Hello,

We develop airless wheels for a lunar vehicle and need to drive them on Earth before anything flies. Please design a single-seat, four-wheeled electric test rover, including its airless wheels. It will run on volcanic gravel, in abrasive dust and rain. We expect to build two a year. It is a mid-priced prototype: we will pay for what the tests need, not for looks.

The wheels are 800 mm in diameter and 260 mm wide. They must also fit our rigs, so they mount on five M12 studs on a 114.3 mm circle, with a 60 mm pilot. On the trail a wheel may strike a lone 20 mm stone at three times its standing load, and we would like it to survive that.

The driver weighs up to 90 kg, may be tall, and wears a helmet. The rover must protect the driver if it rolls over. With the driver aboard it has to:

- climb a loose 20 degree slope, and hold there when parked;
- reach 14 km/h on the flat;
- drive for two hours at 8 km/h on level gravel;
- turn round within a 13 m circle;
- pass over a 200 mm stone between its wheels.

Our chargers and site rules cover 48 V and up to 6.5 kW of installed motor power. The driver, a bystander and a remote observer must each be able to stop the rover, and it must stay steerable until it stands. With the power off, the driver must still be able to stop from full speed within 5 m.

It travels on a trailer with a bed of 3.0 x 2.0 m, under a 1.75 m cover, and may weigh 400 kg empty. We recover it by a rear towing point, which must take a 3,000 N snatch. In the field, the electronics that drive the wheels must come out without lifting the battery or the seat.

Regards

**Design reasoning**

## What the gravel asks of each wheel

I budget 325 kg empty. With the driver that is 415 kg, or 4.1 kN, so each wheel stands on about 1 kN and a hard strike is about 3 kN.

The slope takes 4.1 x sin 20° = 1.4 kN. Loose ground adds about 0.7 kN, if rolling resistance is 0.19 of the wheel load. Over four wheels of 0.4 m radius, 2.1 kN is 210 N m each.

## Layout, sized at the limits

| Choice | Taken | Weighed against it | Why that loses |
|---|---|---|---|
| Drive | Geared motor in each wheel | Direct-drive hub motor | 210 N m is 47 times what a 115 x 25 mm motor gives. Torque goes with diameter² x length, so a 340 mm motor would be about 134 mm long |
| Steering | Front rack and pinion | Skid steering | Scrubbing sideways takes 4 x 600 N x 0.925 m = 2,220 N m; rated drive gives 4 x 525 N x 0.70 m = 1,470. It would also wear the wheels under test |
| Suspension | Parallel wishbones | Trailing arms of 300 mm | 60 mm of travel tilts such an arm, and the kingpin with it, by 11.5° |
| Battery | Upright behind the seat | Under the floor | Its thinnest side is 200 mm; below a 340 mm floor that leaves 140 mm |
| Tyre body | Printed sectors | One moulding | Eight tyres a year don't pay for an 800 mm mould |

The wheelbase is 1,850 mm and the tracks are 1,460 mm rear and 1,350 mm front.

## A tyre without air

Thirty-six C-shaped blades join the rim to a wavy ring under a closed band. A blade is 5 mm thick at its root, 2.1 mm in the bend and 4 mm at its tip, so the bend does the flexing. A hoop joins the wave's troughs and shares the load among the blades.

The ASA body is printed solid, as two rows of twelve sectors. They lie on their sides, so that the beads run along the blades. The 5 mm band is polycarbonate, because it takes the stones' blows, under a 2 mm rubber tread, and should dent before it cracks.

I estimate 6 mm of sink standing and 17 mm at 3 kN. Stress should reach 28 MPa at 3 kN with peak torque. All three are to be tested.

## Torque from motor to ground

The motor is rated at 4.5 N m. Through 50:1 at 94 % that gives 211 N m, just what the slope asks. At 5,300 rpm the wheel turns at 106 rpm, or 16 km/h. The gearbox is good for 400 N m, so the controllers must limit the wheel to 390 N m; the motor alone could exceed it.

The hub turns on two 40 x 68 x 19 taper rollers, so wheel loads bypass the gears. A spring-applied brake on each motor shaft, of 4.5 N m in front and 2.5 N m at the rear, holds 225 and 125 N m at the wheel. With 6 N m all round, each wheel would drag with 750 N, more than the 600 N that gravel grips, and a sliding wheel doesn't steer.

## Wishbones and dampers

The damper acts about 103 mm from the pivot of a 300 mm wishbone, so 60 mm each way at the wheel needs about 41 mm of stroke in all.

At 3 kN, two lower legs share 3,000 x 207 mm = 621 N m. Shared evenly, that puts about 210 MPa on a 28 x 3.5 mm tube; a 2 mm wall would see 313, too near the yield of S355 beside a weld. The upper legs aren't bent by the damper and keep 2 mm.

## Steering in loose ground

With 103 mm of scrub and a grip of 0.6, a standing front wheel takes about 83 N m to turn. Two take 166 N m. Over a 115 mm arm that is 1.4 kN at the rack, and 17 N m at the pinion's 12 mm radius. The assist motor gives 20 N m rated and 45 peak. Without it the driver pulls about 130 N at the rim, and the worm gear's drag besides, which is heavy.

## Frame, cage and towing

Bulkheads at each axle carry the wishbone bolts. Between them runs a floor of box tube, and a stay and brace on each side make a triangle at the footwell. If the rover rests upside down with 2 kN on the middle of one 38 x 5 mm roof rail, the rail sees 2,000 x 1,010 / 4 = 505 N m, or 133 MPa. A landing can double the load, and if the rover weighs 372 kg empty, that makes 4.5 kN and about 300 MPa at mid-span, clear of the welds. A 2 mm wall would save 7 kg, but see about 590 MPa, far past the yield of S355.

A lug holds the tow bar just above its collar. A 3 kN snatch acts 39 mm below it and bends the tapped 20 mm bar to about 160 MPa.

## Materials and processes for two a year

No piece needs a mould or a press tool.

| Pieces | Material | Process, and what it asks |
|---|---|---|
| Frame, cage, wishbones | S355 | Sawn or bent tube, coped and welded; bush seats reamed after welding |
| Bulkheads, damper beams | S355, 4.76 mm | Laser; windows save mass |
| Rear and side panels, nose, floor | Aluminium 5052 | Laser and straight folds; riveted or screwed |
| Panel carriers, sills | Steel S235 | Laser, folded, welded |
| Tyre sectors; band | ASA; polycarbonate | Printed with solid walls; strip curved hot |
| Rim drum, wheel disc | Aluminium 5052 | Rolled strip, laser-cut disc, welded |
| Motor housing, end shield; bearing housing | Aluminium 6061; 7075 | Turned; spigots centre the stack |
| Hub; rotor shaft | 42CrMo4; C45 | Turned; journals ground |
| Uprights, ball clevises | Aluminium 7075 | Milled |
| Rack; pinion; rack bushes | C45; 42CrMo4; bronze | Toothed and hardened; turned |

Motors, gearboxes, bearings, dampers, calipers, controllers, battery, seat and harness are bought.

## Stopping, with and without power

Stop buttons at the driver's hand and on the rear, and a radio stop, act in series. Any of them opens the contactor and cuts the supply that holds the brakes off. The steering is fed ahead of the contactor and keeps its power for 3 s.

The pedal also works hydraulic discs. 200 N through 4:1 on a 15.9 mm master cylinder gives 40 bar, and a 30 mm piston turns that into 270 N m at each front wheel, at a pad friction of 0.44.

## Cables, assembly and service

Each corner has one power cable and one signal cable, which run to a junction box on the upper wishbone. From there slack loops to the upright allow for steering and bump. Brake hoses follow the upper wishbones.

The frame is welded first, then takes the steering gear and suspension. Each drive is built on the bench and hung on its wishbones. Battery, seat, cage, cables, panels and wheels follow. The wheel controllers come out rearward once the sloped rear panel is off.

## Check against the brief

Not yet in the model that follows: a larger battery, which the two hours may ask for, and a device that eases one of a front wheel's two brakes when both act.

- **Size:** met; 2,650 x 1,739 x 1,550 mm.
- **Mass:** not shown. The estimate is 325 kg, but solid tyres and disc brakes could bring it to 372 kg, and a larger battery adds to that. The pieces have to be added up against the 400 kg before release; then to be weighed.
- **20° slope:** to be tested. At 325 kg the rated torque is just what the slope takes on average, but the front tyres grip only about 440 N each, so each rear wheel needs about 244 N m. At 372 kg the slope takes about 2.4 kN. Both are above the continuous rating though within the peak; how long the motors bear that has to be worked out first.
- **Parking:** to be tested. The brakes hold 1.75 kN against 1.4, or against 1.55 at 372 kg. Nose up, though, the front tyres carry less and grip only about 440 N each, which leaves 1.5 kN, or 1.6 at 372 kg. The drag of loose ground helps.
- **Speed:** met; 16 km/h.
- **Two hours:** missed if the rover weighs more than about 344 kg, and not shown if it weighs less. With the slope's rolling resistance of 0.19, it takes 770 N at 325 kg. At 8 km/h, 80 % efficiency and 0.15 kW for controls, that empties 4.8 kWh in 2.1 h, too little in hand for a cold or aged battery; at 372 kg it would be 1.9 h. For that weight the battery must hold more than 5.1 kWh. The seat's back stands close ahead of the present one, so the size, place and added mass of a larger one have to be worked out; then to be tested.
- **Turning circle:** met; about 11 m.
- **200 mm stone:** met; 269 mm laden under the cable loops, the lowest point. In full bump the body still clears 242 mm.
- **48 V, 6.5 kW:** met; 4 x 1.5 + 0.4 = 6.4 kW.
- **Stop in 5 m without power:** about 3.4 m if gravel limits the front tyres to 1.2 kN; to be tested.
- **Three ways to stop:** met; the driver's button, the bystander's on the rear and the observer's radio.
- **Steerable until it stands:** missed if the driver also brakes hard; otherwise to be tested. The holding brakes drag each front wheel with 560 N and each rear one with 310 N, or 600 and 330 with the gears' friction. Gravel grips 600 N under a standing wheel; braking adds to that in front and leaves about 360 N at the rear, if the centre of mass lies 0.6 m up. Even down the loose slope, 1.75 + 0.7 - 1.4 kN stops 415 kg from 16 km/h in about 1.8 s, while the steering still has its power. With 200 N on the pedal as well, each front wheel drags with nearly 1.3 kN and slides. A device that eases one of its two brakes isn't in the model yet and must be designed before release.
- **Tall driver:** met; the cushion lies 1,080 mm under the cage's top, 85 more than a helmeted tall driver needs.
- **Roll-over:** missed; only the roof rails are worked out, for a landing on one of them. The rest of the cage has to be worked out for that and for a side load before anyone drives; then to be tested.
- **Tow snatch:** met; 160 MPa in the bar against a yield of 345, and a ring rated for 400 kg, or 3.9 kN.
- **Stud pattern and wheel size:** met; five M12 on 114.3 mm, pilot 60 mm, wheel 800 x 260 mm.
- **Lone stone at 3 kN:** missed. The band dents and the wave under it may crack, so tyres need a look after hard strikes. A thicker band would make the wheel stiffer. Would you accept that, or rather inspect the tyres?
- **Electronics:** met for the wheel controllers. The contactor and fuse block are screwed on from the front, above the battery; taking them out with it in place is to be tested.
- **Dust and rain:** to be tested; the hubs have lip seals and the control box a gasket.
- **Cost:** not costed.

design.py (build123d, millimetres) builds the pieces and their assembly, and ends with product, the parts list, where each made piece names the folder of its shop programs. Its other words: bodies: what moves as one, the first standing still; joins: how the copies of a body hold; joints: a tree, each at 0 in the pose drawn; stops: copies that meet at the end of a range; loops: pins that close a linkage; couples: gears, screws, belts and cables; rolls: how it runs on the floor; springs: their two ends; cables: drawn only; order: each copy with the way it comes from, and how far; show: about six seconds of the product at work; along: threaded on before the wire is fixed; bends: pressed aside as the other moves; carries: the load of its use; yearly: how many are made in a year; spec: the ratings, loads, sizes and flows of such a product; drives: what moves each axis; tools: tool points with their payload. Part 1 of 6:

FILE: design.py
"""Single-seat electric test rover on four airless lunar wheels. X to the right, Y forward, Z up; the rear axle lies at Y = 0."""
import math
from collections import defaultdict
from contextlib import contextmanager
from dataclasses import dataclass
from functools import cached_property
from itertools import pairwise

from build123d import *


SIDES = (1, -1)
RIGHT, FORWARD, UP = Vector(1, 0, 0), Vector(0, 1, 0), Vector(0, 0, 1)
ON_BASE = (Align.CENTER, Align.CENTER, Align.MIN)


def sin(degrees):
    return math.sin(math.radians(degrees))


def cos(degrees):
    return math.cos(math.radians(degrees))


def polar(radius, degrees):
    return radius * cos(degrees), radius * sin(degrees)


def circle_of(radius, count, first=0):
    return [polar(radius, first + 360 * k / count) for k in range(count)]


# Stock sheet and plate
LIGHT, SKIN, SHEET, THICK, PLATE, HEAVY = 0.91, 1.21, 2.28, 3.04, 4.76, 7.94
CLEAR = {3: 3.4, 4: 4.5, 5: 5.5, 6: 6.6, 8: 9, 10: 11, 12: 13}  # clearance holes by thread
RIVET_D, RIVET_HOLE, CLINCH_HOLE = 4.8, 4.9, 6.4
WASHERS = {8: (8.4, 16, 1.6), 12: (13, 24, 2.5)}  # ISO 7089: bore, outside and thickness
LEAD_IN = 0.5
SLIP, GRIP = 0.03, 0.01  # off a shaft that slides in, and on one that is pressed in

# Vehicle
WHEEL_D, WHEEL_W = 800, 260
AXLE_Z = WHEEL_D / 2
WHEELBASE = 1850
AXLES = {"rear": (0, 1460), "front": (WHEELBASE, 1350)}  # place and track

# Airless wheel; Z runs outward from the tyre's inner face
# It sinks 6 mm under 1 kN and 17 mm in a 3 kN bump; it is drawn round
TREAD_T, BAND_T = 2, 5  # the band is one tough strip, which a stone dents and doesn't crack
WEB_T, WALL_T, FORK_T, ROOT_T, BLEND = 2.1, 3, 4, 5, 1  # two, four, six and eight beads
# A blade's thickness at so many mm along its bend, and from there to its root and its tip. It bears 13 MPa at the rated torque, and 28 MPa in a 3 kN bump at peak torque.
BLADE_BEND = [(0, WEB_T), (96, WEB_T), (102, WALL_T)]
BLADE_ROOT = [(0, WALL_T), (12, WALL_T), (18, FORK_T), (26, FORK_T), (32, ROOT_T), (46, ROOT_T)]
BLADE_TIP = [(0, WEB_T), (22, WEB_T), (28, WALL_T), (40, WALL_T), (46, FORK_T)]
TROUGH_R, TROUGH_BEND, CREST_BEND, CREST_SPAN = 360, 14, 8, 2.6  # a crest lies on the band for so many degrees
BLADES, BLADE_BOW = 36, 90
BEND_R, BEND_AT, BEND_SPAN = 50, 284, (28, 150)  # a blade's tightest bend: its radius, how far out its centre lies, and the angles that it spans
SEGMENTS, ROWS, LAP, ROOT_JOINT = 12, 2, 12, -1  # the body is printed in sectors that fit the printer, solvent-welded over straps and row to row; the inner hoop is jointed so many degrees from a blade
MARK_L, MARK_W, MARK_EDGE, TREAD_SEAM = 28, 3, 14, 0.3  # the seam in degrees
RIM_R, RING_R, FOOT_PLAY = 200, 222, 0.3
RIM_BOLT_R, RIM_TIE, RIM_TIE_THREAD, LUG_HOLE = 211, (10, 2.5), 16, 10.6
CLAMP_INNER_R, CLAMP_TAB_W = 190, 16
TRIM_R, TRIM_W, TRIM_SCREWS = 152.5, 15, 24
STUD_PCD, STUDS, PILOT_D = 114.3, 5, 60  # car hub pattern 5 x 114.3
DISC_Z, DISC_T, DISC_WINDOW_R, SPOKE_W, SPOKE_FILLETS = 238, 9.53, 185, 60, (48, 14)

# Wheel drive, on the same Z
DRIVE_D, DRIVE_PILOT, TIE_R = 146, 110, 65
TIE_ANGLE = 22.5
TIE_HOLES = circle_of(TIE_R, 8, TIE_ANGLE)
UPRIGHT_Z, UPRIGHT_T, UPRIGHT_POCKET, TIE_SINK, TIE_SINK_D = -28, 20, 12, 12, 15
MOTOR_TURN = 45  # the power socket points down and back
SIGNAL_X, SIGNAL_THREAD = 38, 16  # M12 panel socket, M16 x 1.5
SOCKET_Z, SOCKET_FLAT, SOCKET_WINDOW, SOCKET_FLANGE = 50, 70, 20, (40, 3)  # the power socket opens between the wall and the winding
SOCKET_SCREWS, SOCKET_THREAD = [(a * 16, b * 16) for a in SIDES for b in SIDES], 7
STACK_DOWEL, DOWEL_R, DOWEL_LAND = (6, 20), 66, 1  # diamond pins: the spigots centre the stack, and the pins only clock it
CLEVIS_DOWEL, CLEVIS_DOWEL_SET = (8, 16), 7  # ISO 2338
BRAKE_Z, WALL_Z, SHIELD_Z, REDUCER_Z, CARRIER_Z = 32, 44, 99, 105, 152  # joint faces of the stack
SPIGOT_H, SHIELD_PILOT = 3, 117
STATOR_D, STATOR_BORE, STATOR_Z, STACK, WINDING_H, ROTOR_BORE = 115, 87, 62.5, 25, 6.5, 72
BRAKE_D, BRAKE_L, BRAKE_FLANGE, BRAKE_HUB, BRAKE_ROOM = 87, 42.3, 6, 24, 105
BRAKE_R, BRAKE_TURN, LEAD_R, LEAD_HOLE = 36, 60, 48, 7
BRAKE_HOLES = circle_of(BRAKE_R, 3, BRAKE_TURN)
RELEASE_SCREWS = circle_of(34, 2, 30)  # they hold the brake off for towing; a key reaches them through two plugged holes in the upright
MOTOR_BEARING = (17, 35, 10)  # 6003
MOTOR_BEARING_Z = (34, 93)
SHAFT_D, SHAFT_END, SHAFT_TIP = 14, -12, 129
MOTOR_KEY, MOTOR_KEY_Z = (5, 5, 16), (17, 119)  # DIN 6885 A
ROTOR_HOLES, ROTOR_HOLE_D = circle_of(23, 6, 30), 20
HOUSING_WAIST_D, HOUSING_WAIST_Z = 118, (6, 27)  # round the holding brake
RATIO, OUTPUT_D, OUTPUT_TIP = 50, 25, 222
HUB_KEY, HUB_KEY_Z, HUB_KEYWAY = (8, 7, 56), 190, 15.8  # DIN 6885 A
HUB_BEARING, CUP_W = (40, 68, 19), 14.5  # 32008
CUP_Z = (181, 195)  # the backs of the two cups
HUB_SEAL, SEAL_Z = (50, 72, 8), 215
HUB_FLANGE_D, HUB_FLANGE_T, HUB_NOSE, HUB_TAIL, HUB_PLUG_L = 140, 12, 250, 151, 9
CARRIER_FLANGE_T, CARRIER_D = 14, 88
MAGNET_D, MAGNET_H, MAGNET_SET = 6, 5, 1.5  # magnetised across its diameter; most of it stands clear of the steel shaft
ENCODER_D, BOARD_T, BOARD_WASHER = 40, 1.6, 0.5
ENCODER_HOLES = [(-15, 0), (15, 0)]

# Wheel brake, on the same Z; X points at the caliper. 200 N on the pedal gives 40 bar, and 270 N m at each front wheel.
BRAKE_RING_D, BRAKE_RING_W, BRAKE_RING_T = 240, 26, 3
BRAKE_ARM_SWEEP, BRAKE_VENTS, BRAKE_VENT_D = 20, 40, 7  # swept arms let the hot ring grow
SPACER_D, SPACER_L, STUD_FIT = 22, 12, 12.3
CALIPER_SCREWS, CALIPER_LUG, CALIPER_PISTON = [(88, s * 42) for s in SIDES], (20, 14), 30
BRAKE_PAD, PAD_AIR, UNION = (48, 8), 0.15, (14, 12)  # a pad's length and thickness; a hose union across flats, and its length
BRACKET_SCREWS, BRACKET_EDGE, BRACKET_BORE = [polar(TIE_R, k * 2 * TIE_ANGLE) for k in (-1, 0, 1)], 13, 105  # between the tie screws

# Suspension: parallel wishbones
ARM, WHEEL_TRAVEL = 300, 60
SWING = math.degrees(math.asin(WHEEL_TRAVEL / ARM))
CLEVIS_SCREW, BALL_RISE = TIE_R * sin(TIE_ANGLE), TIE_R * cos(TIE_ANGLE)  # the ball clevises hang on four of the tie screws
KINGPIN_LEAN, CASTER = 32, 10  # the front upper balls stand inboard and back: 15 degrees of inclination, 5 of caster, 103 of scrub and 28 of trail
CLEVIS_BASE, CLEVIS_LENGTH, CLEVIS_HOLE, BALL_PLAY = 8, 68, 7, 0.1
BALL_END = dict(bore=16, width=35, neck=20, ball=31, eye=35, eye_width=14)  # wide-angle spherical plain bearing
LINK_END = dict(bore=12, width=24, neck=16, ball=26, eye=36, eye_width=12, length=54, thread=33)  # wide-angle rod end M12
DAMPER_EYE, DAMPER_GAP, BEAM_GAP = 22, 22.4, 22.8  # an eye's width, and its room in the milled clevis and between the welded beams
BALL_CLEVIS = dict(reach=36, offset=0, root=CLEVIS_BASE, width=34, gap=BALL_END["width"] + BALL_PLAY, lug=9, bore=16, dowel=True)
CASTER_CLEVIS = {**BALL_CLEVIS, "reach": BALL_CLEVIS["reach"] + KINGPIN_LEAN, "offset": CASTER}
LINK_CLEVIS = dict(reach=66, offset=0, root=40, width=28, gap=LINK_END["width"] + BALL_PLAY, lug=9, bore=12, dowel=False, holes=[(x, s * 13) for x in (16, 32) for s in SIDES])
DAMPER_CLEVIS = dict(reach=28, offset=0, root=12, width=26, gap=DAMPER_GAP, lug=9.8, bore=10, dowel=False)
RACK_FORK = {**LINK_CLEVIS, "reach": 38, "root": CLEVIS_BASE, "holes": []}
KINGPIN_OFFSET = WHEEL_W / 2 - UPRIGHT_Z + BALL_CLEVIS["reach"]
STEER_ARM = 120
ACKERMANN = LINK_CLEVIS["reach"] - BALL_CLEVIS["reach"]
BAY = (10, 210)  # between the bulkheads, ahead of the axle; they and the rack cheeks are welded on spacers 0.3 longer, and their bolts draw them in
PIVOT_D = 20
PIVOT_TUBE_D, PIVOT_BUSH, PIVOT_PLAY = 30, (PIVOT_D + 0.05, 23, 21.5, 30, 1.5), 0.2  # the bush's bore is E10
PIVOT_TUBE_L = BAY[1] - BAY[0] - 2 * (PIVOT_BUSH[4] + PIVOT_PLAY)
PIVOT_HOLE = 12.3
LEG_D, LEG_WALL, UPPER_LEG_WALL = 28, 3.5, 2  # only the lower wishbones are bent by the dampers
LEGS = {"Trailing leg": (32, -18), "Leading leg": (188, 20)}  # Y at the pivot and at the block
BLOCK, BLOCK_L, BLOCK_GAP, BLOCK_FILLET = 30, 80, 36, 6
EYE_D, EYE_T, EYE_LIP, SNAP_GROOVE = 46, 21, 32, (36.3, 1.6)  # the ball's race lies between a shoulder and a snap ring
LEG_END = ARM - BLOCK_GAP - BLOCK
ARM_BLOCKS = {"Arm block": (ARM, 0, 14), "Caster block": (ARM - KINGPIN_LEAN, -CASTER, 10)}  # the ball's X and Y on the wishbone, and the depth of the bar that the legs end on
# The dampers lean inboard, so that their leverage holds: the spring bears 700 N a wheel standing and 1,750 N at full bump, and the bump rubber the rest of 3 kN.
DAMPER_X, DAMPER_Y, DAMPER_L, DAMPER_LEAN = 93, 68, 185, 15
SPRING_D, SPRING_WIRE, SPRING_SEAT, SPRING_L = 55, 10, 27, 115
DAMPER_LOW = AXLE_Z - BALL_RISE + LEG_D / 2 + HEAVY + DAMPER_CLEVIS["reach"]
DAMPER_TOP_X, DAMPER_TOP = DAMPER_X - DAMPER_L * sin(DAMPER_LEAN), DAMPER_LOW + DAMPER_L * cos(DAMPER_LEAN)
LINK_Y = BAY[0] - PLATE - LINK_CLEVIS["reach"]  # inner ball of a rear track rod
ROD_GAP, ROD_AF = 30, 19  # half a turn of a rod end sets the toe by 0.4 degrees
ROD_L = math.hypot(ARM, STEER_ARM + LINK_Y) - 2 * ROD_GAP
JUNCTION, JUNCTION_X, JUNCTION_RISE = (58, 40, 80), 209, 20
JUNCTION_SCREWS = [(-15, 20), (15, 20)]


def pivot_x(axle):
    return AXLES[axle][1] / 2 - KINGPIN_OFFSET - ARM


def damper_stroke(swing):
    """How far the damper closes when the lower wishbone rises by that angle."""
    eye, top = Vector(DAMPER_X, DAMPER_LOW - AXLE_Z + BALL_RISE), Vector(DAMPER_TOP_X, DAMPER_TOP - AXLE_Z + BALL_RISE)
    return DAMPER_L - (top - eye.rotate(Axis.Z, swing)).length


DAMPER_DROOP, DAMPER_BUMP = damper_stroke(-SWING), damper_stroke(SWING)  # its stops are spaced to the wheel's travel

# Steering; the gear's Z runs up the column from the rack's axis
COLUMN_ANGLE, COLUMN_D, COLUMN_WALL = 45, 25, 2.5
COLUMN_SPAN, COLUMN_BUSH_Z, COLUMN_BUSH = (115, 820), 610, (COLUMN_D + 0.12, 28, 21.5, 35, 1.5)  # the bush's bore is E10
COLUMN_BOSS_D, CROSS_BOLT = 38, 18
STEERING_WHEEL_D, STEERING_RIM_D = 300, 30
MODULE, PINION_TEETH, PINION_SHIFT, BACKLASH = 2, 12, 0.4, 0.15  # 9 to 1 from the hand wheel to the road wheels
PINION_R = MODULE * PINION_TEETH / 2
PINION_TIP = PINION_R + MODULE * (1 + PINION_SHIFT)
RACK_D, RACK_TRAVEL, RACK_GAPS = 20, 48, 20
PINION_Y = RACK_D / 2 - 2 * MODULE + PINION_TIP
GEAR_HALF, GEAR_Y, GEAR_Z = 55, (-22, 52), (-32, 26)
BUSH_D, BUSH_IN, BUSH_OUT, BUSH_RELIEF = 32, 24, 26, (18, 11)  # the rack's bushes stand out as its stops, and are slotted to clear its teeth
RACK_STOP_L, RACK_STOP_PILOT = 10, 2
BOOT_D, BOOT_FOLDS, BOOT_CUFF = 52, 7, (36, 9)
FORK_X = GEAR_HALF + BUSH_OUT + RACK_TRAVEL + RACK_STOP_L
RACK_HALF, RACK_BALL = FORK_X - RACK_STOP_L + RACK_STOP_PILOT, FORK_X + RACK_FORK["reach"]
TIE_ROD_L = pivot_x("front") + ARM - ACKERMANN - RACK_BALL - 2 * ROD_GAP
PINION_BEARING, PINION_END = (20, 42, 12), 78  # 6004
PINION_KEY, PINION_KEY_Z = (6, 6, 32), 58  # DIN 6885 A
GEAR_MOUNTS = [(31, -16), (31, 16)]  # Y and Z of the screws in each end
SERVO_SCREWS = [(s * 47, y) for s in SIDES for y in (20, 44)]
LOCK = math.degrees(RACK_TRAVEL / PINION_R)
STEERING_GIVE = 3.2  # degrees that the inner wishbones rise near full lock

# Frame
TUBE, BEAM, TUBE_WALL, TUBE_R = 30, 40, 1.5, 3
FLOOR_Z = 340
RAIL_Z = FLOOR_Z + TUBE / 2
REAR_Y, MID_Y, DASH_Y, TOE_Y = 360, 935, 1370, 1690
SILL_X, KEEL_X, POST_X = 468, 140, 235
BAY_TUBE_IN, BAY_TOP_Z = 46, 490
BULKHEAD_TOP = {"rear": 530, "front": 512}
BULKHEAD_EDGE, BULKHEAD_WINDOW, BULKHEAD_WEB = 21, (378, 468), {"rear": 76, "front": 40}
DECK_Z, DASH_Z, DASH_HALF = 897, 940, 290
SEAM_Y = MID_Y + BEAM / 2
FRONT_BAY_Y = WHEELBASE + BAY[0] - PLATE
STAY, STAY_Z, STUB_Z, STUB_WALL = (25, 2), 640, 510, 2
BRACE, BRACE_X = (20, 2), 255  # with stay and post it makes a triangle each side of the footwell
TRUSS_CHORD, TRUSS_PITCH, TRUSS_WEB = 15, 58, 12  # of the damper beams

# Cage
POST_D, CAGE_D, BAR_D, CAGE_WALL, RAIL_WALL, CAGE_BEND = 40, 38, 32, 2, 5, 76  # a landing on one roof rail bends it to 300 MPa
POST_TOP, ROOF_Z = 1546, (1524, 1482)  # the roof rail's axis at the rear and at the front
CAGE_BARS_Z, ROOF_BAR_Y = (1040, 1475), 1255  # the shoulder belts wrap the lower bar
FOOT, FOOT_BOLT = (84, 40), 32  # the cage is tacked with its feet bolted to the frame
CRUSH_SLEEVE, CRUSH_HOLE = (12, 1.5), 12.2  # welded in and dressed flush wherever a bolt crosses a box tube

# Body panels
WAIST_Z, SIDE_TOP_X, SILL_TOP_Z, SKIRT_Z = 525, 350, 690, FLOOR_Z - THICK
LEAN = math.degrees(math.atan2(SILL_X - SIDE_TOP_X, DECK_Z - WAIST_Z))
SIDE_TOP_Y, SIDE_TIP, SKIRT_Y, HEM = (335, 560), (5, 533), (230, 340), 28
SIDE_ROWS, SIDE_PITCH = (390, 480, 570, 665, 760, 850), 90
SEAM_STRIP_W = 35
TAIL_LOW, TAIL_HIGH = (470, -3, 528), (232, 270, DECK_Z + SKIN)  # corners of the sloped rear panel
TAIL_PITCH, TAIL_ROWS, TAIL_SLIT = 96, (552, 625, 878), (355, 3, 572)  # a slit's X, width and top
TAIL_SLANTS = {20: (552, 617, 682, 747, 812, 878), 78: (600, 675, 750, 825), 136: (655, 725, 795)}  # screw heights by inset
NOSE_REAR_Y, NOSE_TIP_Y = DASH_Y + BEAM / 2, 2130
NOSE_CROWN, NOSE_BROW, NOSE_CHIN = (305, NOSE_REAR_Y, 988), (200, NOSE_TIP_Y, 888), (165, NOSE_TIP_Y, 445)
NOSE_SHOULDER, NOSE_HIP = (402, NOSE_REAR_Y, 905), (412, NOSE_REAR_Y, 705)
NOSE_CHEEK, NOSE_ARCH, NOSE_LIP = (285, 2050), (1900, 650), 42
NOSE_HOLE, BRIDGE_Z = 8, (660, 705)  # the nose floats 1.5 each way on its screws
DASH_SCREWS = [(320, 880), (360, 840), (365, 725)]
FOOTWELL_Y, FOOTWELL_TOP = 1685, 700
TOWER_HALF, TOWER_Z, TOWER_DEPTH, TOWER_RIVETS = 257, (915, 1549), 56, (1020, 1290, 1520)
TOWER_Y = REAR_Y - POST_D / 2
BOX_HALF, BOX_Z, BOX_DEPTH, DOOR_RIM = 190, (1006, 1290), 134, 20
GASKET_W, LIP_SCREW = 12, (150, 13)  # two screws hold the door's lower lip
BOX_GLAND = (245, 1190)  # Y and Z in the left wall
BOX_Y = TOWER_Y - 2 * SKIN
DOOR_SCREWS = [(-85, 1247), (85, 1247)]
RADIO_SCREWS = [(-50, 1203), (-50, 1094), (52, 1094)]
CONDUIT_X, CONDUIT_Y, CONDUIT_D, CONDUIT_BORE = 95, 303, 22, 16
TAIL_STOP, TAIL_STOP_SIZE = (-200, 1460), (50, 80, 42)
TOW_BLOCK, TOW_Z, TOW_SCREWS_X, TOW_BAR_SET = (130, 24, 40), 512, (21, 45), 26
TOW_BAR_D, TOW_BAR_Z, TOW_COLLAR, TOW_SPIGOT = 20, 403, (40, 6), 6  # a 3 kN snatch bends the bar to 160 MPa at the lug
TOW_LUG_EDGE, TOW_LUG_EAR, TOW_LUG_PLAY = 22, 12, 0.5  # the lug holds the bar just over its collar
TOW_RING, TOW_SWIVEL = (25, 11, 30), (34, 6)  # the ring's bore, wire and drop; the swivel across flats, and its height

# Battery, seat and electrics
BATTERY, BATTERY_Y, MAT_T, TRAY_H, TRAY_PLAY = (420, 200, 360), 502, 3, 30, 0.8  # it stands behind the seat
BATTERY_Z = FLOOR_Z + TUBE + SKIN + MAT_T
BATTERY_PAD_L, FOAM_T, FOAM_SQUEEZE = 400, 6, 2
SEAT_RAIL_Z, STRAPS_Y, STRAP_W = 570, (450, 554), 40
# The cushion lies 1080 under the top of the cage, 85 more than a tall driver with a helmet needs, and 910 to 960 from the treadles.
SEAT_BACK = [(415, 685, 200, 170), (600, 643, 205, 190), (800, 597, 222, 190), (1000, 550, 232, 170), (1140, 518, 222, 140), (1240, 495, 268, 220), (1310, 479, 254, 170), (1350, 470, 160, 90), (1400, 458, 110, 75)]  # height, back face, half width, depth
SEAT_PAN, CUSHION = [(700, 402, 210, 170), (850, 408, 212, 160), (1000, 428, 212, 125), (1120, 455, 195, 75)], 48  # Y, underside, half width, depth
SEAT_BOLTS_Y, SEAT_STEPS = (680, 890), (0, 30, 60)  # it can be bolted further forward
BELT_W, BELT_T, SHOULDER_BELT_X = 50, 2, 70
LAP_X, LAP_Y, LAP_Z, LAP_SLOT_Z, LAP_BOLT_Z = 217, 793, 470, 488, 392
BELT_TAB_R, BELT_PLATE_T, BELT_PLATE_R, BELT_BAR = 22, 3, 16, (35, 45)  # each anchor bears 10 kN; the belt is sewn round a bar so far over the bolt
BATTERY_GRIP = (22, 110, 30, 60)  # a recess in each end: depth, width, height, and how far its middle lies under the top
HEAT_PLATE_Y, HEAT_PLATE_Z, HEAT_RIVETS = REAR_Y + BEAM / 2, (570, 862), (595, 715, 835)
LOWER_ROW, UPPER_ROW = 640, 810
CONTROLLER_GRIP, FUSE_LID = 38, (108, 38, 12)  # the fuses open forward through the heat plate, over the battery and behind the seat
POWER_UNITS = {  # size, and places on the heat plate
    "Wheel controller": ((90, 130, 45), [(x, LOWER_ROW) for x in (52, -52, 156, -156)]),
    "Steering controller": ((70, 60, 40), [(-175, UPPER_ROW)]),
    "Converter": ((70, 60, 40), [(-95, UPPER_ROW)]),
    "Fuse block": ((160, 60, 45), [(35, UPPER_ROW)]),
    "Contactor": ((70, 60, 55), [(170, UPPER_ROW)]),
}
BOX_UNITS = {"Data logger": ((90, 110, 50), [(125, 1160)]), "Safety relay": ((45, 100, 60), [(-150, 1160)])}
RADIO, RADIO_AT = (130, 135, 30), (0, 1148)
BOARD, BOARD_AT, BOARD_STANDOFF = (110, 80), (-30, 1160), 8
BOARD_HOLES = [(a * 50, b * 35) for a in SIDES for b in SIDES]
BOARD_PLUGS = {"supply": -38, "CAN": -25, "throttle": -7, "brake": 17, "coil": 38, "radio": 30}  # along the edge
PEDAL_X, PEDAL_Y, PEDAL_SCREW, PEDAL_PLATE = 95, 1610, 35, (300, 130)
PEDAL_SOLE, PEDAL_HALF = (70, 110, 12), 25
LEVER, LEVER_PIVOT, LEVER_HUB, LEVER_LEAN, LEVER_STROKE = (16, 165), (0, -5, 30), (10, 26), 28, 20  # of the brake pedal
MASTER_X, MASTER_D, MASTER_Y, MASTER_PORT = 75, 30, (-150, 12), 10  # its master cylinder lies on the floor between the feet
TEE, TEE_SCREW_Z, TEE_PORT_Z = (20, 42, 16), 366, 388  # in the rear brake line, on the inner rear bulkhead
LOOM_Z, LANE, LANE_D = FLOOR_Z + TUBE + 8, 13, (14, 6, 7, 5, 5)  # the cables along the floor, from the outermost inward
LOOM_X = {REAR_Y: POST_X + 90, MID_Y: POST_X + 90, DASH_Y: POST_X - 45}  # where the outermost crosses each tube
LOOM_RIVETS = (17, -64)
GROMMET_HOLES, GROMMET_HOLE = circle_of(4.3, 4), 5
ANTENNA_AT, ANTENNA_STUD = (140, 1255), 12  # outside the metal box, behind the seat
STATION, STATION_Y, STATION_PITCH, STATION_INLET = (68, 166, 53), 1070, 36, (0, -36)  # at the driver's right hand
RESISTOR = (400, 56, 34)  # on the inner rear bulkhead
ISOLATOR_AT, ISOLATOR_PLATE, ISOLATOR_NECK = (290, 418, DECK_Z - TUBE_R), 64, 22


# ---------------------------------------------------------------- Ways of building

def at(origin, z=UP, x=None):
    """The place whose Z points along z, and whose X along x."""
    return Plane(origin=origin, z_dir=z, x_dir=x).location if x is not None else Plane(origin=origin, z_dir=z).location


def spot(place, x=0, y=0, z=0):
    return (place * Pos(x, y, z)).position


def axis_of(place, x=0, y=0, z=1):
    return spot(place, x, y, z) - place.position


def sided(point, side):
    x, y, z = point
    return Vector(side * x, y, z)


def both_ways(half):
    """A symmetric outline from its right half."""
    return [*half, *[(-x, *rest) for x, *rest in reversed(half)]]


def rod(d, start, end, at=(0, 0)):
    return Solid.make_cylinder(d / 2, abs(end - start), Plane((*at, min(start, end))))


def rods(d, start, end, places):
    return [rod(d, start, end, place) for place in places]


def cross_rod(d, start, way, length):
    return Solid.make_cylinder(d / 2, length, Plane(origin=start, z_dir=way))


def block(x, y, z):
    return Solid.make_box(x[1] - x[0], y[1] - y[0], z[1] - z[0], Plane((x[0], y[0], z[0])))


def turned(profile):
    """A solid of revolution about Z from corners (diameter, z)."""
    with BuildPart() as part:
        with BuildSketch(Plane.XZ) as section:
            Polygon(*[(d / 2, z) for d, z in profile], align=None)
        revolve(section.sketch, axis=Axis.Z)
    return part.part


def ring(bore, outside, start, end):
    return turned([(bore, start), (outside, start), (outside, end), (bore, end)])


def outline(corners, radius=0):
    with BuildSketch() as sketch:
        twice_area = sum(a[0] * b[1] - b[0] * a[1] for a, b in zip(corners, [*corners[1:], corners[0]]))
        Polygon(*(corners if twice_area > 0 else corners[::-1]), align=None)
        if radius:
            fillet(sketch.vertices(), radius)
    return sketch.sketch


def discs(d, places):
    return [Face(Wire.make_circle(d / 2, Plane((*place, 0)))) for place in places]


def plate(shape, thickness, holes=()):
    """A flat piece on Z = 0, less its holes and windows."""
    with BuildPart() as part:
        with BuildSketch() as sketch:
            add(shape)
            if holes:
                add(list(holes), mode=Mode.SUBTRACT)
        extrude(sketch.sketch, amount=thickness)
    return part.part


def rounded(width, height, radius, centre=(0, 0)):
    x, y = centre
    return outline([(x + a * width / 2, y + b * height / 2) for a, b in ((-1, -1), (1, -1), (1, 1), (-1, 1))], radius)


def hexagon(across, start, end):
    return Solid.extrude(Face(Wire.make_polygon([(*p, start) for p in circle_of(across / 2 / cos(30), 6)])), (0, 0, end - start))


def drilled(d, start, way, depth):
    """A blind hole with the drill's point."""
    return at(start, way) * turned([(0, 0), (d, 0), (d, depth), (0, depth + 0.3 * d)])


def dowel_hole(dowel, start, way, depth, tight=False):
    """Reamed, a little deeper than the dowel goes in."""
    return drilled(dowel[0] - 2 * GRIP * tight, start, way, depth + LEAD_IN)


TAP_DRILL = {3: 2.5, 4: 3.3, 5: 4.2, 6: 5, 8: 6.8, 10: 8.5, 12: 10.2, 16: 14}
TAP_RUN_OUT = 4


def tapped(d, start, way, depth):
    """A blind thread, and the core hole beyond it."""
    core = TAP_DRILL[d]
    return at(start, way) * turned([(0, 0), (d, 0), (d, depth), (core, depth), (core, depth + TAP_RUN_OUT), (0, depth + TAP_RUN_OUT + 0.3 * core)])


def key_seat_depth(key):
    return {5: 3, 6: 3.5, 8: 4}[key[0]]  # DIN 6885


def key_place(key, shaft_d, z):
    """On the floor of a seat on the +X side of a shaft."""
    return at((shaft_d / 2 - key_seat_depth(key), 0, z), RIGHT, UP)


def make_key(key):
    width, height, length = key
    with BuildPart() as part:
        with BuildSketch():
            SlotOverall(length, width)
        extrude(amount=height)
    return part.part


@dataclass
class Tube:
    """A sawn length of box tube (width, height, wall) or round tube (diameter, wall), along its own Z."""
    section: tuple
    start: tuple
    end: tuple
    across: Vector  # the way of its width, and the plane of its mitres
    faces: tuple = (None, None)  # normals of the two cuts, if they aren't square
    holes: tuple = ()  # point on the outside, way in, diameter, depth
    copes: tuple = ()  # point on the other tube's axis, that axis, diameter

    @cached_property
    def place(self):
        along = (Vector(self.end) - Vector(self.start)).normalized()
        return at(self.start, along, self.across - along * self.across.dot(along))

    @cached_property
    def length(self):
        return (Vector(self.end) - Vector(self.start)).length

    def own(self, point, way):
        back = self.place.inverse()
        return spot(back, *point), axis_of(back, *way)

    @cached_property
    def mitres(self):
        normals = [self.own(self.start, face)[1] if face else UP for face in self.faces]
        return [math.degrees(math.atan(-n.X / n.Z)) for n in normals]

    def on(self, side):
        """Its place on the right (1), or turned over on the left (-1)."""
        return at(sided(self.start, side), sided(axis_of(self.place), side), sided(axis_of(self.place, 1, 0, 0), side))


def make_tube(tube):
    *size, wall = tube.section
    spare = 2 * max(size)
    with BuildPart() as part:
        with BuildSketch(Plane.XY.offset(-spare)):
            if len(size) == 1:
                Circle(size[0] / 2)
                Circle(size[0] / 2 - wall, mode=Mode.SUBTRACT)
            else:
                RectangleRounded(*size, TUBE_R)
                RectangleRounded(size[0] - 2 * wall, size[1] - 2 * wall, TUBE_R - wall, mode=Mode.SUBTRACT)
        extrude(amount=tube.length + 2 * spare)
        for z, mitre, keep in zip((0, tube.length), tube.mitres, (Keep.TOP, Keep.BOTTOM)):
            split(bisect_by=Plane((0, 0, z), z_dir=(-sin(mitre), 0, cos(mitre))), keep=keep)
        for point, way, d, depth in tube.holes:
            point, way = tube.own(point, way)
            add(cross_rod(d, point - way, way, depth + 1), mode=Mode.SUBTRACT)
        for point, way, d in tube.copes:
            point, way = tube.own(point, way)
            add(cross_rod(d, point - way * spare, way, 2 * spare), mode=Mode.SUBTRACT)
    return part.part


@dataclass
class Facet:
    corners: list
    holes: tuple = ()  # point, diameter
    windows: tuple = ()  # corners


@dataclass
class Fold:
    parent: int
    child: int
    start: Vector  # a point of the edge that the two facets share
    along: Vector
    out: Vector  # from the parent across that edge
    angle: float  # positive toward the side that the metal lies on
    setback: float
    span: tuple = ()


@dataclass
class Folded:
    """Sheet metal through flat facets. The first stays on the bed; the first edge of each further one is its fold. The metal lies on the side of the first that metal points to."""
    facets: list
    metal: Vector
    thickness: float
    radius: float

    @cached_property
    def frames(self):
        """A plane for each facet, and the folds between them."""
        planes, folds = [], []
        for k, facet in enumerate(self.facets):
            a, b, *rest = map(Vector, facet.corners)
            along = (b - a).normalized()
            onward = sum(rest, Vector()) / len(rest) - a
            onward = (onward - along * onward.dot(along)).normalized()
            if k == 0:
                normal = along.cross(onward)
                normal *= math.copysign(1, normal.dot(Vector(self.metal)))
            else:
                parent = next(j for j, plane in enumerate(planes) if all(abs(plane.to_local_coords(p).Z) < 1e-3 for p in (a, b)))
                normal, corners = planes[parent].z_dir, self.facets[parent].corners
                out = along.cross(normal)
                out *= math.copysign(1, out.dot(a - sum(map(Vector, corners), Vector()) / len(corners)))
                angle = math.degrees(math.atan2(onward.dot(normal), onward.dot(out)))
                setback = (self.radius + self.thickness * (angle > 0)) * math.tan(math.radians(abs(angle) / 2))
                folds.append(Fold(parent, k, a, out.cross(normal), out, angle, setback))
                normal = normal * cos(angle) - out * sin(angle)
            planes.append(Plane(origin=a, x_dir=along, z_dir=normal))
        return planes, folds

    @property
    def place(self):
        return self.frames[0][0].location

    @cached_property
    def blanks(self):
        """What stays flat of each facet, in its own plane. The folds get their spans from these."""
        (planes, folds), faces, reach = self.frames, [], 2000
        for k, (facet, plane) in enumerate(zip(self.facets, planes)):
            flat = lambda p: tuple(plane.to_local_coords(Vector(p)))[:2]
            with BuildSketch() as sketch:
                add(outline([flat(p) for p in facet.corners]))
                for fold in folds:
                    if k in (fold.parent, fold.child):
                        across = fold.along.cross(plane.z_dir) * fold.setback
                        add(outline([flat(fold.start + fold.along * i * reach + across * j) for i, j in ((-1, -1), (1, -1), (1, 1), (-1, 1))]), mode=Mode.SUBTRACT)
                cuts = [disc for p, d in facet.holes for disc in discs(d, [flat(p)])] + [outline([flat(p) for p in window], 8) for window in facet.windows]
                if cuts:
                    add(cuts, mode=Mode.SUBTRACT)
            faces.append(sketch.faces().sort_by(SortBy.AREA)[-1])
        for fold in folds:
            ends = []
            for k in (fold.parent, fold.child):
                corners = [planes[k].from_local_coords(Vector(v)) - fold.start for v in faces[k].vertices()]
                ends.append([p.dot(fold.along) for p in corners if abs(p.cross(fold.along).length - fold.setback) < 1e-3])
            fold.span = max(map(min, ends)), min(map(max, ends))
        return faces


def make_folded(sheet):
    faces, (planes, folds), home, t = sheet.blanks, sheet.frames, sheet.place.inverse(), sheet.thickness
    with BuildPart() as part:
        add(home * planes[0].location * Solid.extrude(faces[0], (0, 0, t)))
        for fold in folds:
            normal = planes[fold.parent].z_dir
            a, b = (fold.start + fold.along * s - fold.out * fold.setback for s in fold.span)
            centre = a + normal * (sheet.radius + t if fold.angle > 0 else -sheet.radius)
            edge = Face(Wire.make_polygon([a, b, b + normal * t, a + normal * t]))
            add(home * Solid.revolve(edge, abs(fold.angle), Axis(centre, fold.along * math.copysign(1, fold.angle))))
            add(home * planes[fold.child].location * Solid.extrude(faces[fold.child], (0, 0, t)))
    return part.part


def flange(a, b, way, holes=(), short=(0, 0)):
    """A facet that stands off the edge a to b, drawn back from its two ends by short."""
    a, b = Vector(a), Vector(b)
    along = (b - a).normalized()
    a, b = a + along * short[0], b - along * short[1]
    return Facet([a, b, b + way, a + way], holes)


def tray(corners, way, holes=(), walls=(0, 1, 2, 3), wall_holes=None, relief=(4, 4)):
    """The facets of an open box: its floor, and a wall on each edge that is named."""
    return [Facet(corners, holes), *[flange(corners[k], corners[(k + 1) % 4], way, (wall_holes or {}).get(k, ()), relief) for k in walls]]


# ---------------------------------------------------------------- Standard parts

SPANNER = {5: 8, 6: 10, 8: 13, 10: 16, 12: 18, 16: 24}
SOCKET = {3: 2.5, 4: 3, 5: 4, 6: 5, 8: 6, 10: 8, 12: 10}


def make_cap_screw(d, length):  # ISO 4762
    head = {3: 5.5, 4: 7, 5: 8.5, 6: 10, 8: 13, 10: 16, 12: 18}[d]
    with BuildPart() as screw:
        add(turned([(0, -length), (d, -length), (d, 0), (head, 0), (head, 0.9 * d), (head - 0.2 * d, d), (0, d)]))
        add(hexagon(SOCKET[d], 0.45 * d, d), mode=Mode.SUBTRACT)
    return screw.part


def make_button_screw(d, length):  # ISO 7380
    head, high, socket = {4: 7.6, 5: 9.5, 6: 10.5}[d], 0.55 * d, {4: 2.5, 5: 3, 6: 4}[d]
    with BuildPart() as screw:
        add(turned([(0, -length), (d, -length), (d, 0), (head, 0), (head, 0.15 * high), (0.8 * head, 0.65 * high), (0.45 * head, high), (0, high)]))
        add(hexagon(socket, 0.4 * high, high), mode=Mode.SUBTRACT)
    return screw.part


def make_flanged_screw():  # ISO 7380-2 M5 x 8
    with BuildPart() as screw:
        add([Pos(0, 0, 1) * make_button_screw(5, 9), rod(11.8, 0, 1)])
    return screw.part


SHOULDER_SCREWS = {10: (8, 13, (6.25, 2.8), (16, 7), 4.2), 12: (10, 16, (7.91, 3), (18, 8), 4.9), 16: (12, 18, (9.57, 3.7), (24, 11), 6.6)}  # ISO 7379: thread and its length, neck, head, depth of the socket


def make_shoulder_screw(d, length):  # the shoulder ends on Z = 0
    thread_d, thread_l, (neck, neck_l), (head, high), socket = SHOULDER_SCREWS[d]
    top, edge, relief = length + high, 0.04 * head, length - 2
    with BuildPart() as screw:
        add(turned([(0, -thread_l), (0.82 * thread_d, -thread_l), (thread_d, 0.09 * thread_d - thread_l), (thread_d, -neck_l), (neck, -neck_l), (neck, 0), (0.94 * d, 0), (d, 0.03 * d),
                    (d, relief), (0.94 * d, relief), (0.94 * d, length), (head, length), (head, top - edge), (head - 2 * edge, top), (0, top)]))
        add(hexagon(d / 2, top - socket, top), mode=Mode.SUBTRACT)
    return screw.part


def make_dowel(size):  # ISO 2338
    d, length = size
    return turned([(0, 0), (0.8 * d, 0), (d, 0.1 * d), (d, length - 0.1 * d), (0.8 * d, length), (0, length)])


def make_diamond_dowel(size):  # the shank lies under Z = 0; the head bears on two lands, toward +X and -X, and gives 0.08 each way along Y
    d, length = size
    head, half = d - SLIP, length / 2
    land = math.sqrt(head ** 2 - DOWEL_LAND ** 2) / 2
    with BuildPart() as dowel:
        add(turned([(0, -half), (0.8 * d, -half), (d, 0.1 * d - half), (d, 0), (head, 0), (head, half - 0.2 * d), (0.8 * d, half), (0, half)]))
        with BuildSketch():
            Circle(d)
            add(outline(both_ways([(DOWEL_LAND / 2, -0.4 * d), (land, -DOWEL_LAND / 2), (land, DOWEL_LAND / 2), (DOWEL_LAND / 2, 0.4 * d)])), mode=Mode.SUBTRACT)
            Rectangle(d, DOWEL_LAND, mode=Mode.SUBTRACT)
        extrude(amount=half, mode=Mode.SUBTRACT)
    return dowel.part


def make_set_screw(d, length):  # ISO 4026
    with BuildPart() as screw:
        add(turned([(0, -length), (0.7 * d, -length), (d, 0.15 * d - length), (d, 0), (0, 0)]))
        add(hexagon(d / 2, -0.4 * d, 0), mode=Mode.SUBTRACT)
    return screw.part


def make_hex_bolt(d, length):  # DIN 931
    with BuildPart() as bolt:
        add(hexagon(SPANNER[d], 0, 0.625 * d))
        add(rod(d, -length, 0))
    return bolt.part


def make_nut(d, high, across=None):  # ISO 4032, ISO 4035
    with BuildPart() as nut:
        add(hexagon(across or SPANNER[d], 0, high))
        add(rod(d, 0, high), mode=Mode.SUBTRACT)
    return nut.part


def make_lock_nut(d):  # ISO 7040
    high = {6: 5.2, 8: 6.8, 12: 10.8}[d]
    with BuildPart() as nut:
        add(make_nut(d, high))
        add(turned([(d, high), (0.94 * SPANNER[d], high), (0.8 * SPANNER[d], high + 0.3 * d), (d, high + 0.3 * d)]))
    return nut.part


FLANGE_LOCK_NUTS = {8: 9.4, 10: 11.4, 12: 13.8}  # heights, DIN 6927


def make_flange_nut(d, high):  # DIN 6923, DIN 6927
    rim = {8: 17.9, 10: 21.8, 12: 26}[d]
    with BuildPart() as nut:
        add(make_nut(d, high))
        add(turned([(d, 0), (rim, 0), (rim, 0.15 * d), (SPANNER[d] - 1, 0.15 * d + 2), (d, 0.15 * d + 2)]))
    return nut.part


def make_washer(d):
    bore, outside, thick = WASHERS[d]
    return ring(bore, outside, 0, thick)


def make_clinch_nut():  # M5; its shank lies under Z = 0
    return turned([(5, -0.9), (CLINCH_HOLE, -0.9), (CLINCH_HOLE, 0), (8.7, 0), (8.7, 2), (5, 2)])


def make_rivet(grip):  # blind rivet as set, with its mandrel
    return turned([(0, -grip - 4.8), (5.2, -grip - 4.8), (7, -grip - 2), (RIVET_D, -grip), (RIVET_D, 0), (10, 0), (10, 0.7), (6.5, 1.6), (3, 2), (3, 0.6), (0, 0.6)])


def make_inner_ring(size):
    bore, outside, width = size
    return ring(bore, bore + 0.32 * (outside - bore), 0, width)


def make_outer_ring(size):  # with the balls and seals
    bore, outside, width = size
    inner, lip = bore + 0.32 * (outside - bore) + 0.1, outside - 0.3 * (outside - bore)
    return turned([(inner, 0.4), (lip, 0.4), (lip, 0), (outside, 0), (outside, width), (lip, width), (lip, width - 0.4), (inner, width - 0.4)])


def make_flanged_bush(size):  # the flange lies under Z = 0
    bore, outside, length, rim, thick = size
    return turned([(bore, -thick), (rim, -thick), (rim, 0), (outside, 0), (outside, length - thick - 1), (outside - 0.7, length - thick), (bore, length - thick)])


GLAND_D, GLAND_H = 12, 22


def make_gland(d):
    across = d + 3
    with BuildPart() as gland:
        add(turned([(0, -8), (d, -8), (d, 0), (d, 6), (1.3 * d, 6), (1.3 * d, GLAND_H - 5), (0.95 * d, GLAND_H), (0, GLAND_H)]))
        add(hexagon(across, 0, 3.5))
        add(rod(d - 5, -8, GLAND_H), mode=Mode.SUBTRACT)
    return gland.part


def make_rod_end(size):  # the bore runs along Z, the stud along X
    with BuildPart() as body:
        Cylinder(size["eye"] / 2, size["eye_width"])
        fillet(body.edges().filter_by(GeomType.CIRCLE), 2)
        add(cross_rod(size["bore"], (size["ball"] / 2 + 3, 0, 0), RIGHT, size["length"] - size["ball"] / 2 - 3))
        Sphere(size["ball"] / 2 + SLIP, mode=Mode.SUBTRACT)
    return body.part


def make_ball_race(size):
    with BuildPart() as race:
        Cylinder(size["eye"] / 2, size["eye_width"])
        chamfer(race.edges().filter_by(GeomType.CIRCLE), LEAD_IN)
        Sphere(size["ball"] / 2 + SLIP, mode=Mode.SUBTRACT)
    return race.part


def make_joint_ball(size):
    with BuildPart() as ball:
        Sphere(size["ball"] / 2)
        Cylinder(size["neck"] / 2, size["width"])
        Cylinder(size["bore"] / 2, 2 * size["width"], mode=Mode.SUBTRACT)
    return ball.part


def make_snap_ring():  # SB 35, without lugs, as it sits in its groove
    with BuildPart() as snap:
        add(ring(SNAP_GROOVE[0] - 4.6, SNAP_GROOVE[0], 0, 1.5))
        add(block((0, SNAP_GROOVE[0]), (-4, 4), (0, 1.5)), mode=Mode.SUBTRACT)
    return snap.part


# ---------------------------------------------------------------- Airless wheel

BAND_R = WHEEL_D / 2 - TREAD_T
RIM_BOLTS = [p for s in SIDES for p in circle_of(RIM_BOLT_R, SEGMENTS // 2, s * 180 / BLADES)]  # in pairs, one in each segment
TRIM_HOLES = circle_of(TRIM_R, TRIM_SCREWS, 180 / TRIM_SCREWS)
STUD_HOLES = circle_of(STUD_PCD / 2, STUDS)


def arc_strip(a, b, c, *widths):
    """A wall along the arc through three points, of one thickness, or of one at each point."""
    arc = Edge.make_three_point_arc(a, b, c)
    centre, radius = arc.arc_center, arc.radius
    inner, outer = ([centre + (Vector(p) - centre) * (1 + s * width / 2 / radius) for p, width in zip((a, b, c), 3 * widths)] for s in (-1, 1))
    wall = Face(Wire([Edge.make_three_point_arc(*inner), Edge.make_line(inner[2], outer[2]), Edge.make_three_point_arc(*outer[::-1]), Edge.make_line(outer[0], inner[0])]))
    return wall if wall.normal_at().Z > 0 else -wall


def hoop(radius, wall, start, end, centre=(0, 0)):
    return arc_strip(*[Vector(centre) + Vector(polar(radius, angle)) for angle in (start, (start + end) / 2, end)], wall)


def inside_corners(face):
    """Where the face takes up more than half of a small circle round the vertex."""
    return [v for v in face.vertices() if sum(face.is_inside(Vector(v) + Vector(p)) for p in circle_of(0.2, 12, 7)) > 7]


def blade_walls(root, tip):
    """A deep C that runs into both its hoops at a flat angle."""
    with BuildLine():
        bend = CenterArc((BEND_AT, BLADE_BOW - BEND_R), BEND_R, BEND_SPAN[0], BEND_SPAN[1] - BEND_SPAN[0])
        outer = TangentArc(bend @ 0, (tip + FORK_T - WALL_T, 0), tangent=-(bend % 0))
        inner = TangentArc(bend @ 1, (root, 0), tangent=bend % 1)
    walls = [(bend, BLADE_BEND, WALL_T), (outer, BLADE_TIP, FORK_T), (inner, BLADE_ROOT, WALL_T)]
    return [arc_strip(*[arc @ (run / arc.length) for run in (a, (a + b) / 2, b)], s, (s + t) / 2, t)
            for arc, steps, last in walls for (a, s), (b, t) in pairwise([*steps, (arc.length, last)])]


def wave_walls():
    """One trough on X, from the middle of a crest to the middle of the next."""
    half, crest = 180 / BLADES, BAND_R - BAND_T - WALL_T / 2
    shoulder = half - CREST_SPAN / 2
    low, high = Vector(TROUGH_R + TROUGH_BEND, 0), Vector(polar(crest - CREST_BEND, shoulder))
    facing = RIGHT.get_angle(high - low) + math.degrees(math.acos((TROUGH_BEND + CREST_BEND) / (high - low).length))  # of the straight flank
    flank = [tuple(centre + Vector(polar(radius + k * WALL_T / 2, angle)))[:2] for centre, radius, angle in ((low, TROUGH_BEND, facing), (high, CREST_BEND, facing - 180)) for k in SIDES]
    side = [outline(flank).face(), hoop(CREST_BEND, WALL_T, facing - 180, shoulder, high), hoop(crest, WALL_T, shoulder, half)]
    return [hoop(TROUGH_BEND, WALL_T, facing, 360 - facing, low), *side, *[wall.mirror(Plane.XZ) for wall in side]]


def make_tyre_segment():
    pitch, count = 360 / BLADES, BLADES // SEGMENTS
    foot, root, tip = RIM_R + FOOT_PLAY, RING_R + WALL_T / 2, TROUGH_R - WALL_T + BLEND
    joints = {root: ROOT_JOINT, tip: -pitch / 2}  # the wave is jointed on a crest, where the band is its strap
    lap, beside = lambda radius: math.degrees(LAP / radius), (WALL_T + WEB_T) / 2
    cell = [*blade_walls(root, tip), *wave_walls(), rounded(root - foot, WEB_T, 0, ((root + foot) / 2, 0)).face()]  # each blade stands on the rim
    lug_w, lugs = LUG_HOLE + 2 * WEB_T, (0, (count - 1) * pitch)
    lug = [*discs(lug_w, [(RIM_BOLT_R, 0)]), rounded(root - RIM_BOLT_R, 2 * WALL_T, 0, ((root + RIM_BOLT_R) / 2, 0)).face()]
    with BuildPart() as segment:
        with BuildSketch() as section:
            # The blades' tails run on from trough to trough, so that all blades share the load in a stiff plastic
            add([hoop(radius, WALL_T, start, start + count * pitch) for radius, start in joints.items()])
            add([hoop(root - beside, WEB_T, ROOT_JOINT - lap(root), 0), hoop(tip + beside, WEB_T, joints[tip] - lap(tip), joints[tip] + lap(tip))])  # the straps
            add([Rot(0, 0, k * pitch) * shape for k in range(count) for shape in cell] + [Rot(0, 0, a) * shape for a in lugs for shape in lug])
            on_joint = lambda v: any(abs(Vector(v).dot(Vector(polar(1, a + 90)))) < SLIP for a in joints.values())  # these corners stay sharp
            fillet([v for v in inside_corners(section.face()) if not on_joint(v)], BLEND)
            add(discs(LUG_HOLE, [polar(RIM_BOLT_R, a) for a in lugs]), mode=Mode.SUBTRACT)
        extrude(Rot(0, 0, -lugs[1] / 2) * section.sketch, amount=WHEEL_W / ROWS)  # X runs through the middle blade's foot
    return segment.part


def make_tyre_band():
    return ring(2 * (BAND_R - BAND_T), 2 * BAND_R, 0, WHEEL_W)


MARK_ANGLES = [(k + 0.5) * 360 / BLADES for k in range(BLADES)]
MARK_Z = (MARK_EDGE + MARK_L / 2, WHEEL_W - MARK_EDGE - MARK_L / 2)


def make_tread():
    with BuildPart() as tread:
        with BuildSketch(Plane.XZ), Locations((BAND_R, 0)):
            Rectangle(TREAD_T, WHEEL_W, align=Align.MIN)
        revolve(axis=Axis.Z, revolution_arc=360 - TREAD_SEAM)
        with Locations(*[Rot(0, 0, a) * Pos(BAND_R, 0, z) for a in MARK_ANGLES for z in MARK_Z]):
            Box(4 * TREAD_T, MARK_W, MARK_L, mode=Mode.SUBTRACT)
    return tread.part


def make_rim_drum():
    return ring(2 * (RIM_R - SHEET), 2 * RIM_R, 0, WHEEL_W)


def make_tapped_bar(section, length, d, depth):
    """A bar with a thread in each end."""
    with BuildPart() as bar:
        add(section)
        add([tapped(d, (0, 0, 0), UP, depth), tapped(d, (0, 0, length), -UP, depth)], mode=Mode.SUBTRACT)
    return bar.part


def make_rim_tie():
    d, wall = RIM_TIE
    return make_tapped_bar(ring(d - 2 * wall, d, 0, WHEEL_W), WHEEL_W, 6, RIM_TIE_THREAD)


def make_rim_flange():
    return plate(discs(2 * RING_R, [(0, 0)]), THICK, discs(2 * CLAMP_INNER_R, [(0, 0)]) + discs(CLEAR[6], RIM_BOLTS))

def make_wheel_disc():
    with BuildSketch() as windows:
        Circle(DISC_WINDOW_R)
        with PolarLocations(DISC_WINDOW_R, STUDS):
            Rectangle(2 * DISC_WINDOW_R, SPOKE_W, mode=Mode.SUBTRACT)
        fillet([v for v in windows.vertices() if Vector(v).length > SPOKE_W], SPOKE_FILLETS[1])
        fillet([v for v in windows.vertices() if Vector(v).length < SPOKE_W], SPOKE_FILLETS[0])
    return plate(discs(2 * (RIM_R - SHEET), [(0, 0)]), DISC_T, discs(PILOT_D, [(0, 0)]) + discs(CLEAR[12], STUD_HOLES) + list(windows.faces()))


def make_clamp_ring():
    with BuildPart() as clamp:
        with BuildSketch():
            Circle(RING_R)
            Circle(CLAMP_INNER_R, mode=Mode.SUBTRACT)
            with PolarLocations((TRIM_R + RIM_R) / 2, TRIM_SCREWS, 180 / TRIM_SCREWS):
                SlotCenterToCenter(RIM_R - TRIM_R, CLAMP_TAB_W)  # tabs under the hub cover
            add(discs(CLEAR[6], RIM_BOLTS) + discs(4, TRIM_HOLES), mode=Mode.SUBTRACT)
        extrude(amount=PLATE)
    return clamp.part


def make_hub_cover():
    return plate(discs(2 * RIM_R, [(0, 0)]), SKIN, discs(CLEAR[4], TRIM_HOLES))


def make_trim_ring():
    return plate(discs(2 * TRIM_R + TRIM_W, [(0, 0)]), SKIN, discs(2 * TRIM_R - TRIM_W, [(0, 0)]) + discs(CLEAR[4], TRIM_HOLES))


# ---------------------------------------------------------------- Wheel drive
# A lathe profile is its outside and its bore, each as corners (diameter, z) with z rising.

def lathe_part(profile):
    outside, bore = profile
    return turned(outside + (bore[::-1] or [(0, outside[-1][1]), (0, outside[0][1])]))


C = LEAD_IN
HOUSING_Z = UPRIGHT_Z + UPRIGHT_T
POCKET_Z = HOUSING_Z - UPRIGHT_POCKET
SPIGOT_D, SHIELD_SPIGOT, UPRIGHT_SPIGOT = DRIVE_PILOT - SLIP, SHIELD_PILOT - 0.07, DRIVE_PILOT - 0.15
SEAT_D, STATOR_SEAT = MOTOR_BEARING[1], STATOR_D + 0.05
MOTOR_HOUSING = (
    [(UPRIGHT_SPIGOT - 2 * C, HOUSING_Z - SPIGOT_H), (UPRIGHT_SPIGOT, HOUSING_Z - SPIGOT_H + C), (UPRIGHT_SPIGOT, HOUSING_Z), (DRIVE_D - 2 * C, HOUSING_Z), (DRIVE_D, HOUSING_Z + C), (DRIVE_D, SHIELD_Z - C), (DRIVE_D - 2 * C, SHIELD_Z)],
    [(BRAKE_ROOM, HOUSING_Z - SPIGOT_H), (BRAKE_ROOM, BRAKE_Z), (SEAT_D - 5, BRAKE_Z), (SEAT_D - 5, MOTOR_BEARING_Z[0]), (SEAT_D, MOTOR_BEARING_Z[0]), (SEAT_D, WALL_Z - C), (SEAT_D + 2 * C, WALL_Z),
     (STATOR_D - 3.4, WALL_Z), (STATOR_D - 3.4, STATOR_Z), (STATOR_SEAT, STATOR_Z), (STATOR_SEAT, SHIELD_Z - SPIGOT_H - 1), (STATOR_SEAT + 1, SHIELD_Z - SPIGOT_H - C), (SHIELD_PILOT, SHIELD_Z - SPIGOT_H - C), (SHIELD_PILOT, SHIELD_Z - C), (SHIELD_PILOT + 2 * C, SHIELD_Z)])
WALL_SCREWS = [p for s in SIDES for p in circle_of(BRAKE_R, 3, BRAKE_TURN + s * MOTOR_TURN)]  # for the brake of a right and of a left drive
LEAD_HOLES = [polar(LEAD_R, s * MOTOR_TURN) for s in SIDES]
SOCKET_SEAT, SOCKET_DEPTH = at((SOCKET_FLAT, 0, SOCKET_Z), RIGHT, -UP), 16
DOWEL_Z = (HOUSING_Z, (SHIELD_Z + REDUCER_Z) / 2, CARRIER_Z)  # the middles of the three dowels that clock the stack
DOWEL_SET, SHIELD_DOWEL_SET = STACK_DOWEL[1] / 2, (STACK_DOWEL[1] + SHIELD_Z - REDUCER_Z) / 2
HOUSING_DOWELS = [((0, DOWEL_R, HOUSING_Z), UP, DOWEL_SET), ((0, DOWEL_R, SHIELD_Z), -UP, SHIELD_DOWEL_SET)]


def make_motor_housing():
    with BuildPart() as housing:
        add(lathe_part(MOTOR_HOUSING))
        add(ring(HOUSING_WAIST_D, DRIVE_D, *HOUSING_WAIST_Z), mode=Mode.SUBTRACT)
        add(rods(CLEAR[8], HOUSING_Z, SHIELD_Z, TIE_HOLES), mode=Mode.SUBTRACT)
        add(rods(4, BRAKE_Z, WALL_Z, WALL_SCREWS) + rods(LEAD_HOLE, BRAKE_Z, WALL_Z, LEAD_HOLES), mode=Mode.SUBTRACT)
        add([dowel_hole(STACK_DOWEL, *seat, tight=True) for seat in HOUSING_DOWELS], mode=Mode.SUBTRACT)
        with Locations(SOCKET_SEAT):
            Box(SOCKET_FLANGE[0] + 2 * C, DRIVE_D, DRIVE_D, align=ON_BASE, mode=Mode.SUBTRACT)
            Hole(SOCKET_WINDOW / 2, SOCKET_DEPTH)
        add([tapped(4, spot(SOCKET_SEAT, *p), -RIGHT, SOCKET_THREAD) for p in SOCKET_SCREWS], mode=Mode.SUBTRACT)
    return housing.part


SHIELD_SEAT = MOTOR_BEARING_Z[1] + MOTOR_BEARING[2] + 0.2  # the floating bearing has room to move
END_SHIELD = (
    [(49, MOTOR_BEARING_Z[1]), (50, MOTOR_BEARING_Z[1] + C), (50, SHIELD_Z - SPIGOT_H), (SHIELD_SPIGOT - 2 * C, SHIELD_Z - SPIGOT_H), (SHIELD_SPIGOT, SHIELD_Z - SPIGOT_H + C), (SHIELD_SPIGOT, SHIELD_Z),
     (DRIVE_D, SHIELD_Z), (DRIVE_D, REDUCER_Z), (SPIGOT_D, REDUCER_Z), (SPIGOT_D, REDUCER_Z + SPIGOT_H - C), (SPIGOT_D - 2 * C, REDUCER_Z + SPIGOT_H)],
    [(SEAT_D + 2 * C, MOTOR_BEARING_Z[1]), (SEAT_D, MOTOR_BEARING_Z[1] + C), (SEAT_D, SHIELD_SEAT), (SEAT_D - 5, SHIELD_SEAT), (SEAT_D - 5, REDUCER_Z + SPIGOT_H)])


def make_end_shield():
    with BuildPart() as shield:
        add(lathe_part(END_SHIELD))
        add(rods(CLEAR[8], SHIELD_Z, REDUCER_Z, TIE_HOLES) + [rod(STACK_DOWEL[0], SHIELD_Z, REDUCER_Z, (0, DOWEL_R))], mode=Mode.SUBTRACT)
    return shield.part


CUP_D, SEAL_END = HUB_BEARING[1], SEAL_Z + HUB_SEAL[2]
CUP_SEAT = CUP_D - 0.06  # R7, for a cup in aluminium
NUT_ROOM = (80, 164)  # diameter and end of the room for the hub nut's socket, 68 across
BEARING_HOUSING = (
    [(SPIGOT_D - 2 * C, CARRIER_Z - SPIGOT_H), (SPIGOT_D, CARRIER_Z - SPIGOT_H + C), (SPIGOT_D, CARRIER_Z), (DRIVE_D, CARRIER_Z), (DRIVE_D, CARRIER_Z + CARRIER_FLANGE_T - 1), (DRIVE_D - 2, CARRIER_Z + CARRIER_FLANGE_T),
     (CARRIER_D + 16, CARRIER_Z + CARRIER_FLANGE_T), (CARRIER_D, CARRIER_Z + CARRIER_FLANGE_T + 8), (CARRIER_D, SEAL_END - 1), (CARRIER_D - 2, SEAL_END)],
    [(NUT_ROOM[0], CARRIER_Z - SPIGOT_H), NUT_ROOM, (CUP_D + 2, NUT_ROOM[1]), (CUP_SEAT, NUT_ROOM[1] + 1), (CUP_SEAT, CUP_Z[0]), (CUP_D - 8, CUP_Z[0]), (CUP_D - 8, CUP_Z[1]), (CUP_SEAT, CUP_Z[1]), (CUP_SEAT, SEAL_Z - C), (CUP_D + 2 * C, SEAL_Z),
     (HUB_SEAL[1], SEAL_Z), (HUB_SEAL[1], SEAL_END - 1), (HUB_SEAL[1] + 1, SEAL_END)])
BRACKET_TAPS = [(-x, -y) for x, y in BRACKET_SCREWS]  # the caliper stands opposite the power socket: up and forward


def make_bearing_housing():
    with BuildPart() as housing:
        add(lathe_part(BEARING_HOUSING))
        add(rods(8, CARRIER_Z, CARRIER_Z + CARRIER_FLANGE_T, TIE_HOLES + BRACKET_TAPS), mode=Mode.SUBTRACT)
        add(dowel_hole(STACK_DOWEL, (0, DOWEL_R, CARRIER_Z), UP, DOWEL_SET, tight=True), mode=Mode.SUBTRACT)
    return housing.part


HUB_D, HUB_SHOULDER = HUB_BEARING[0], CUP_Z[1] + HUB_BEARING[2]
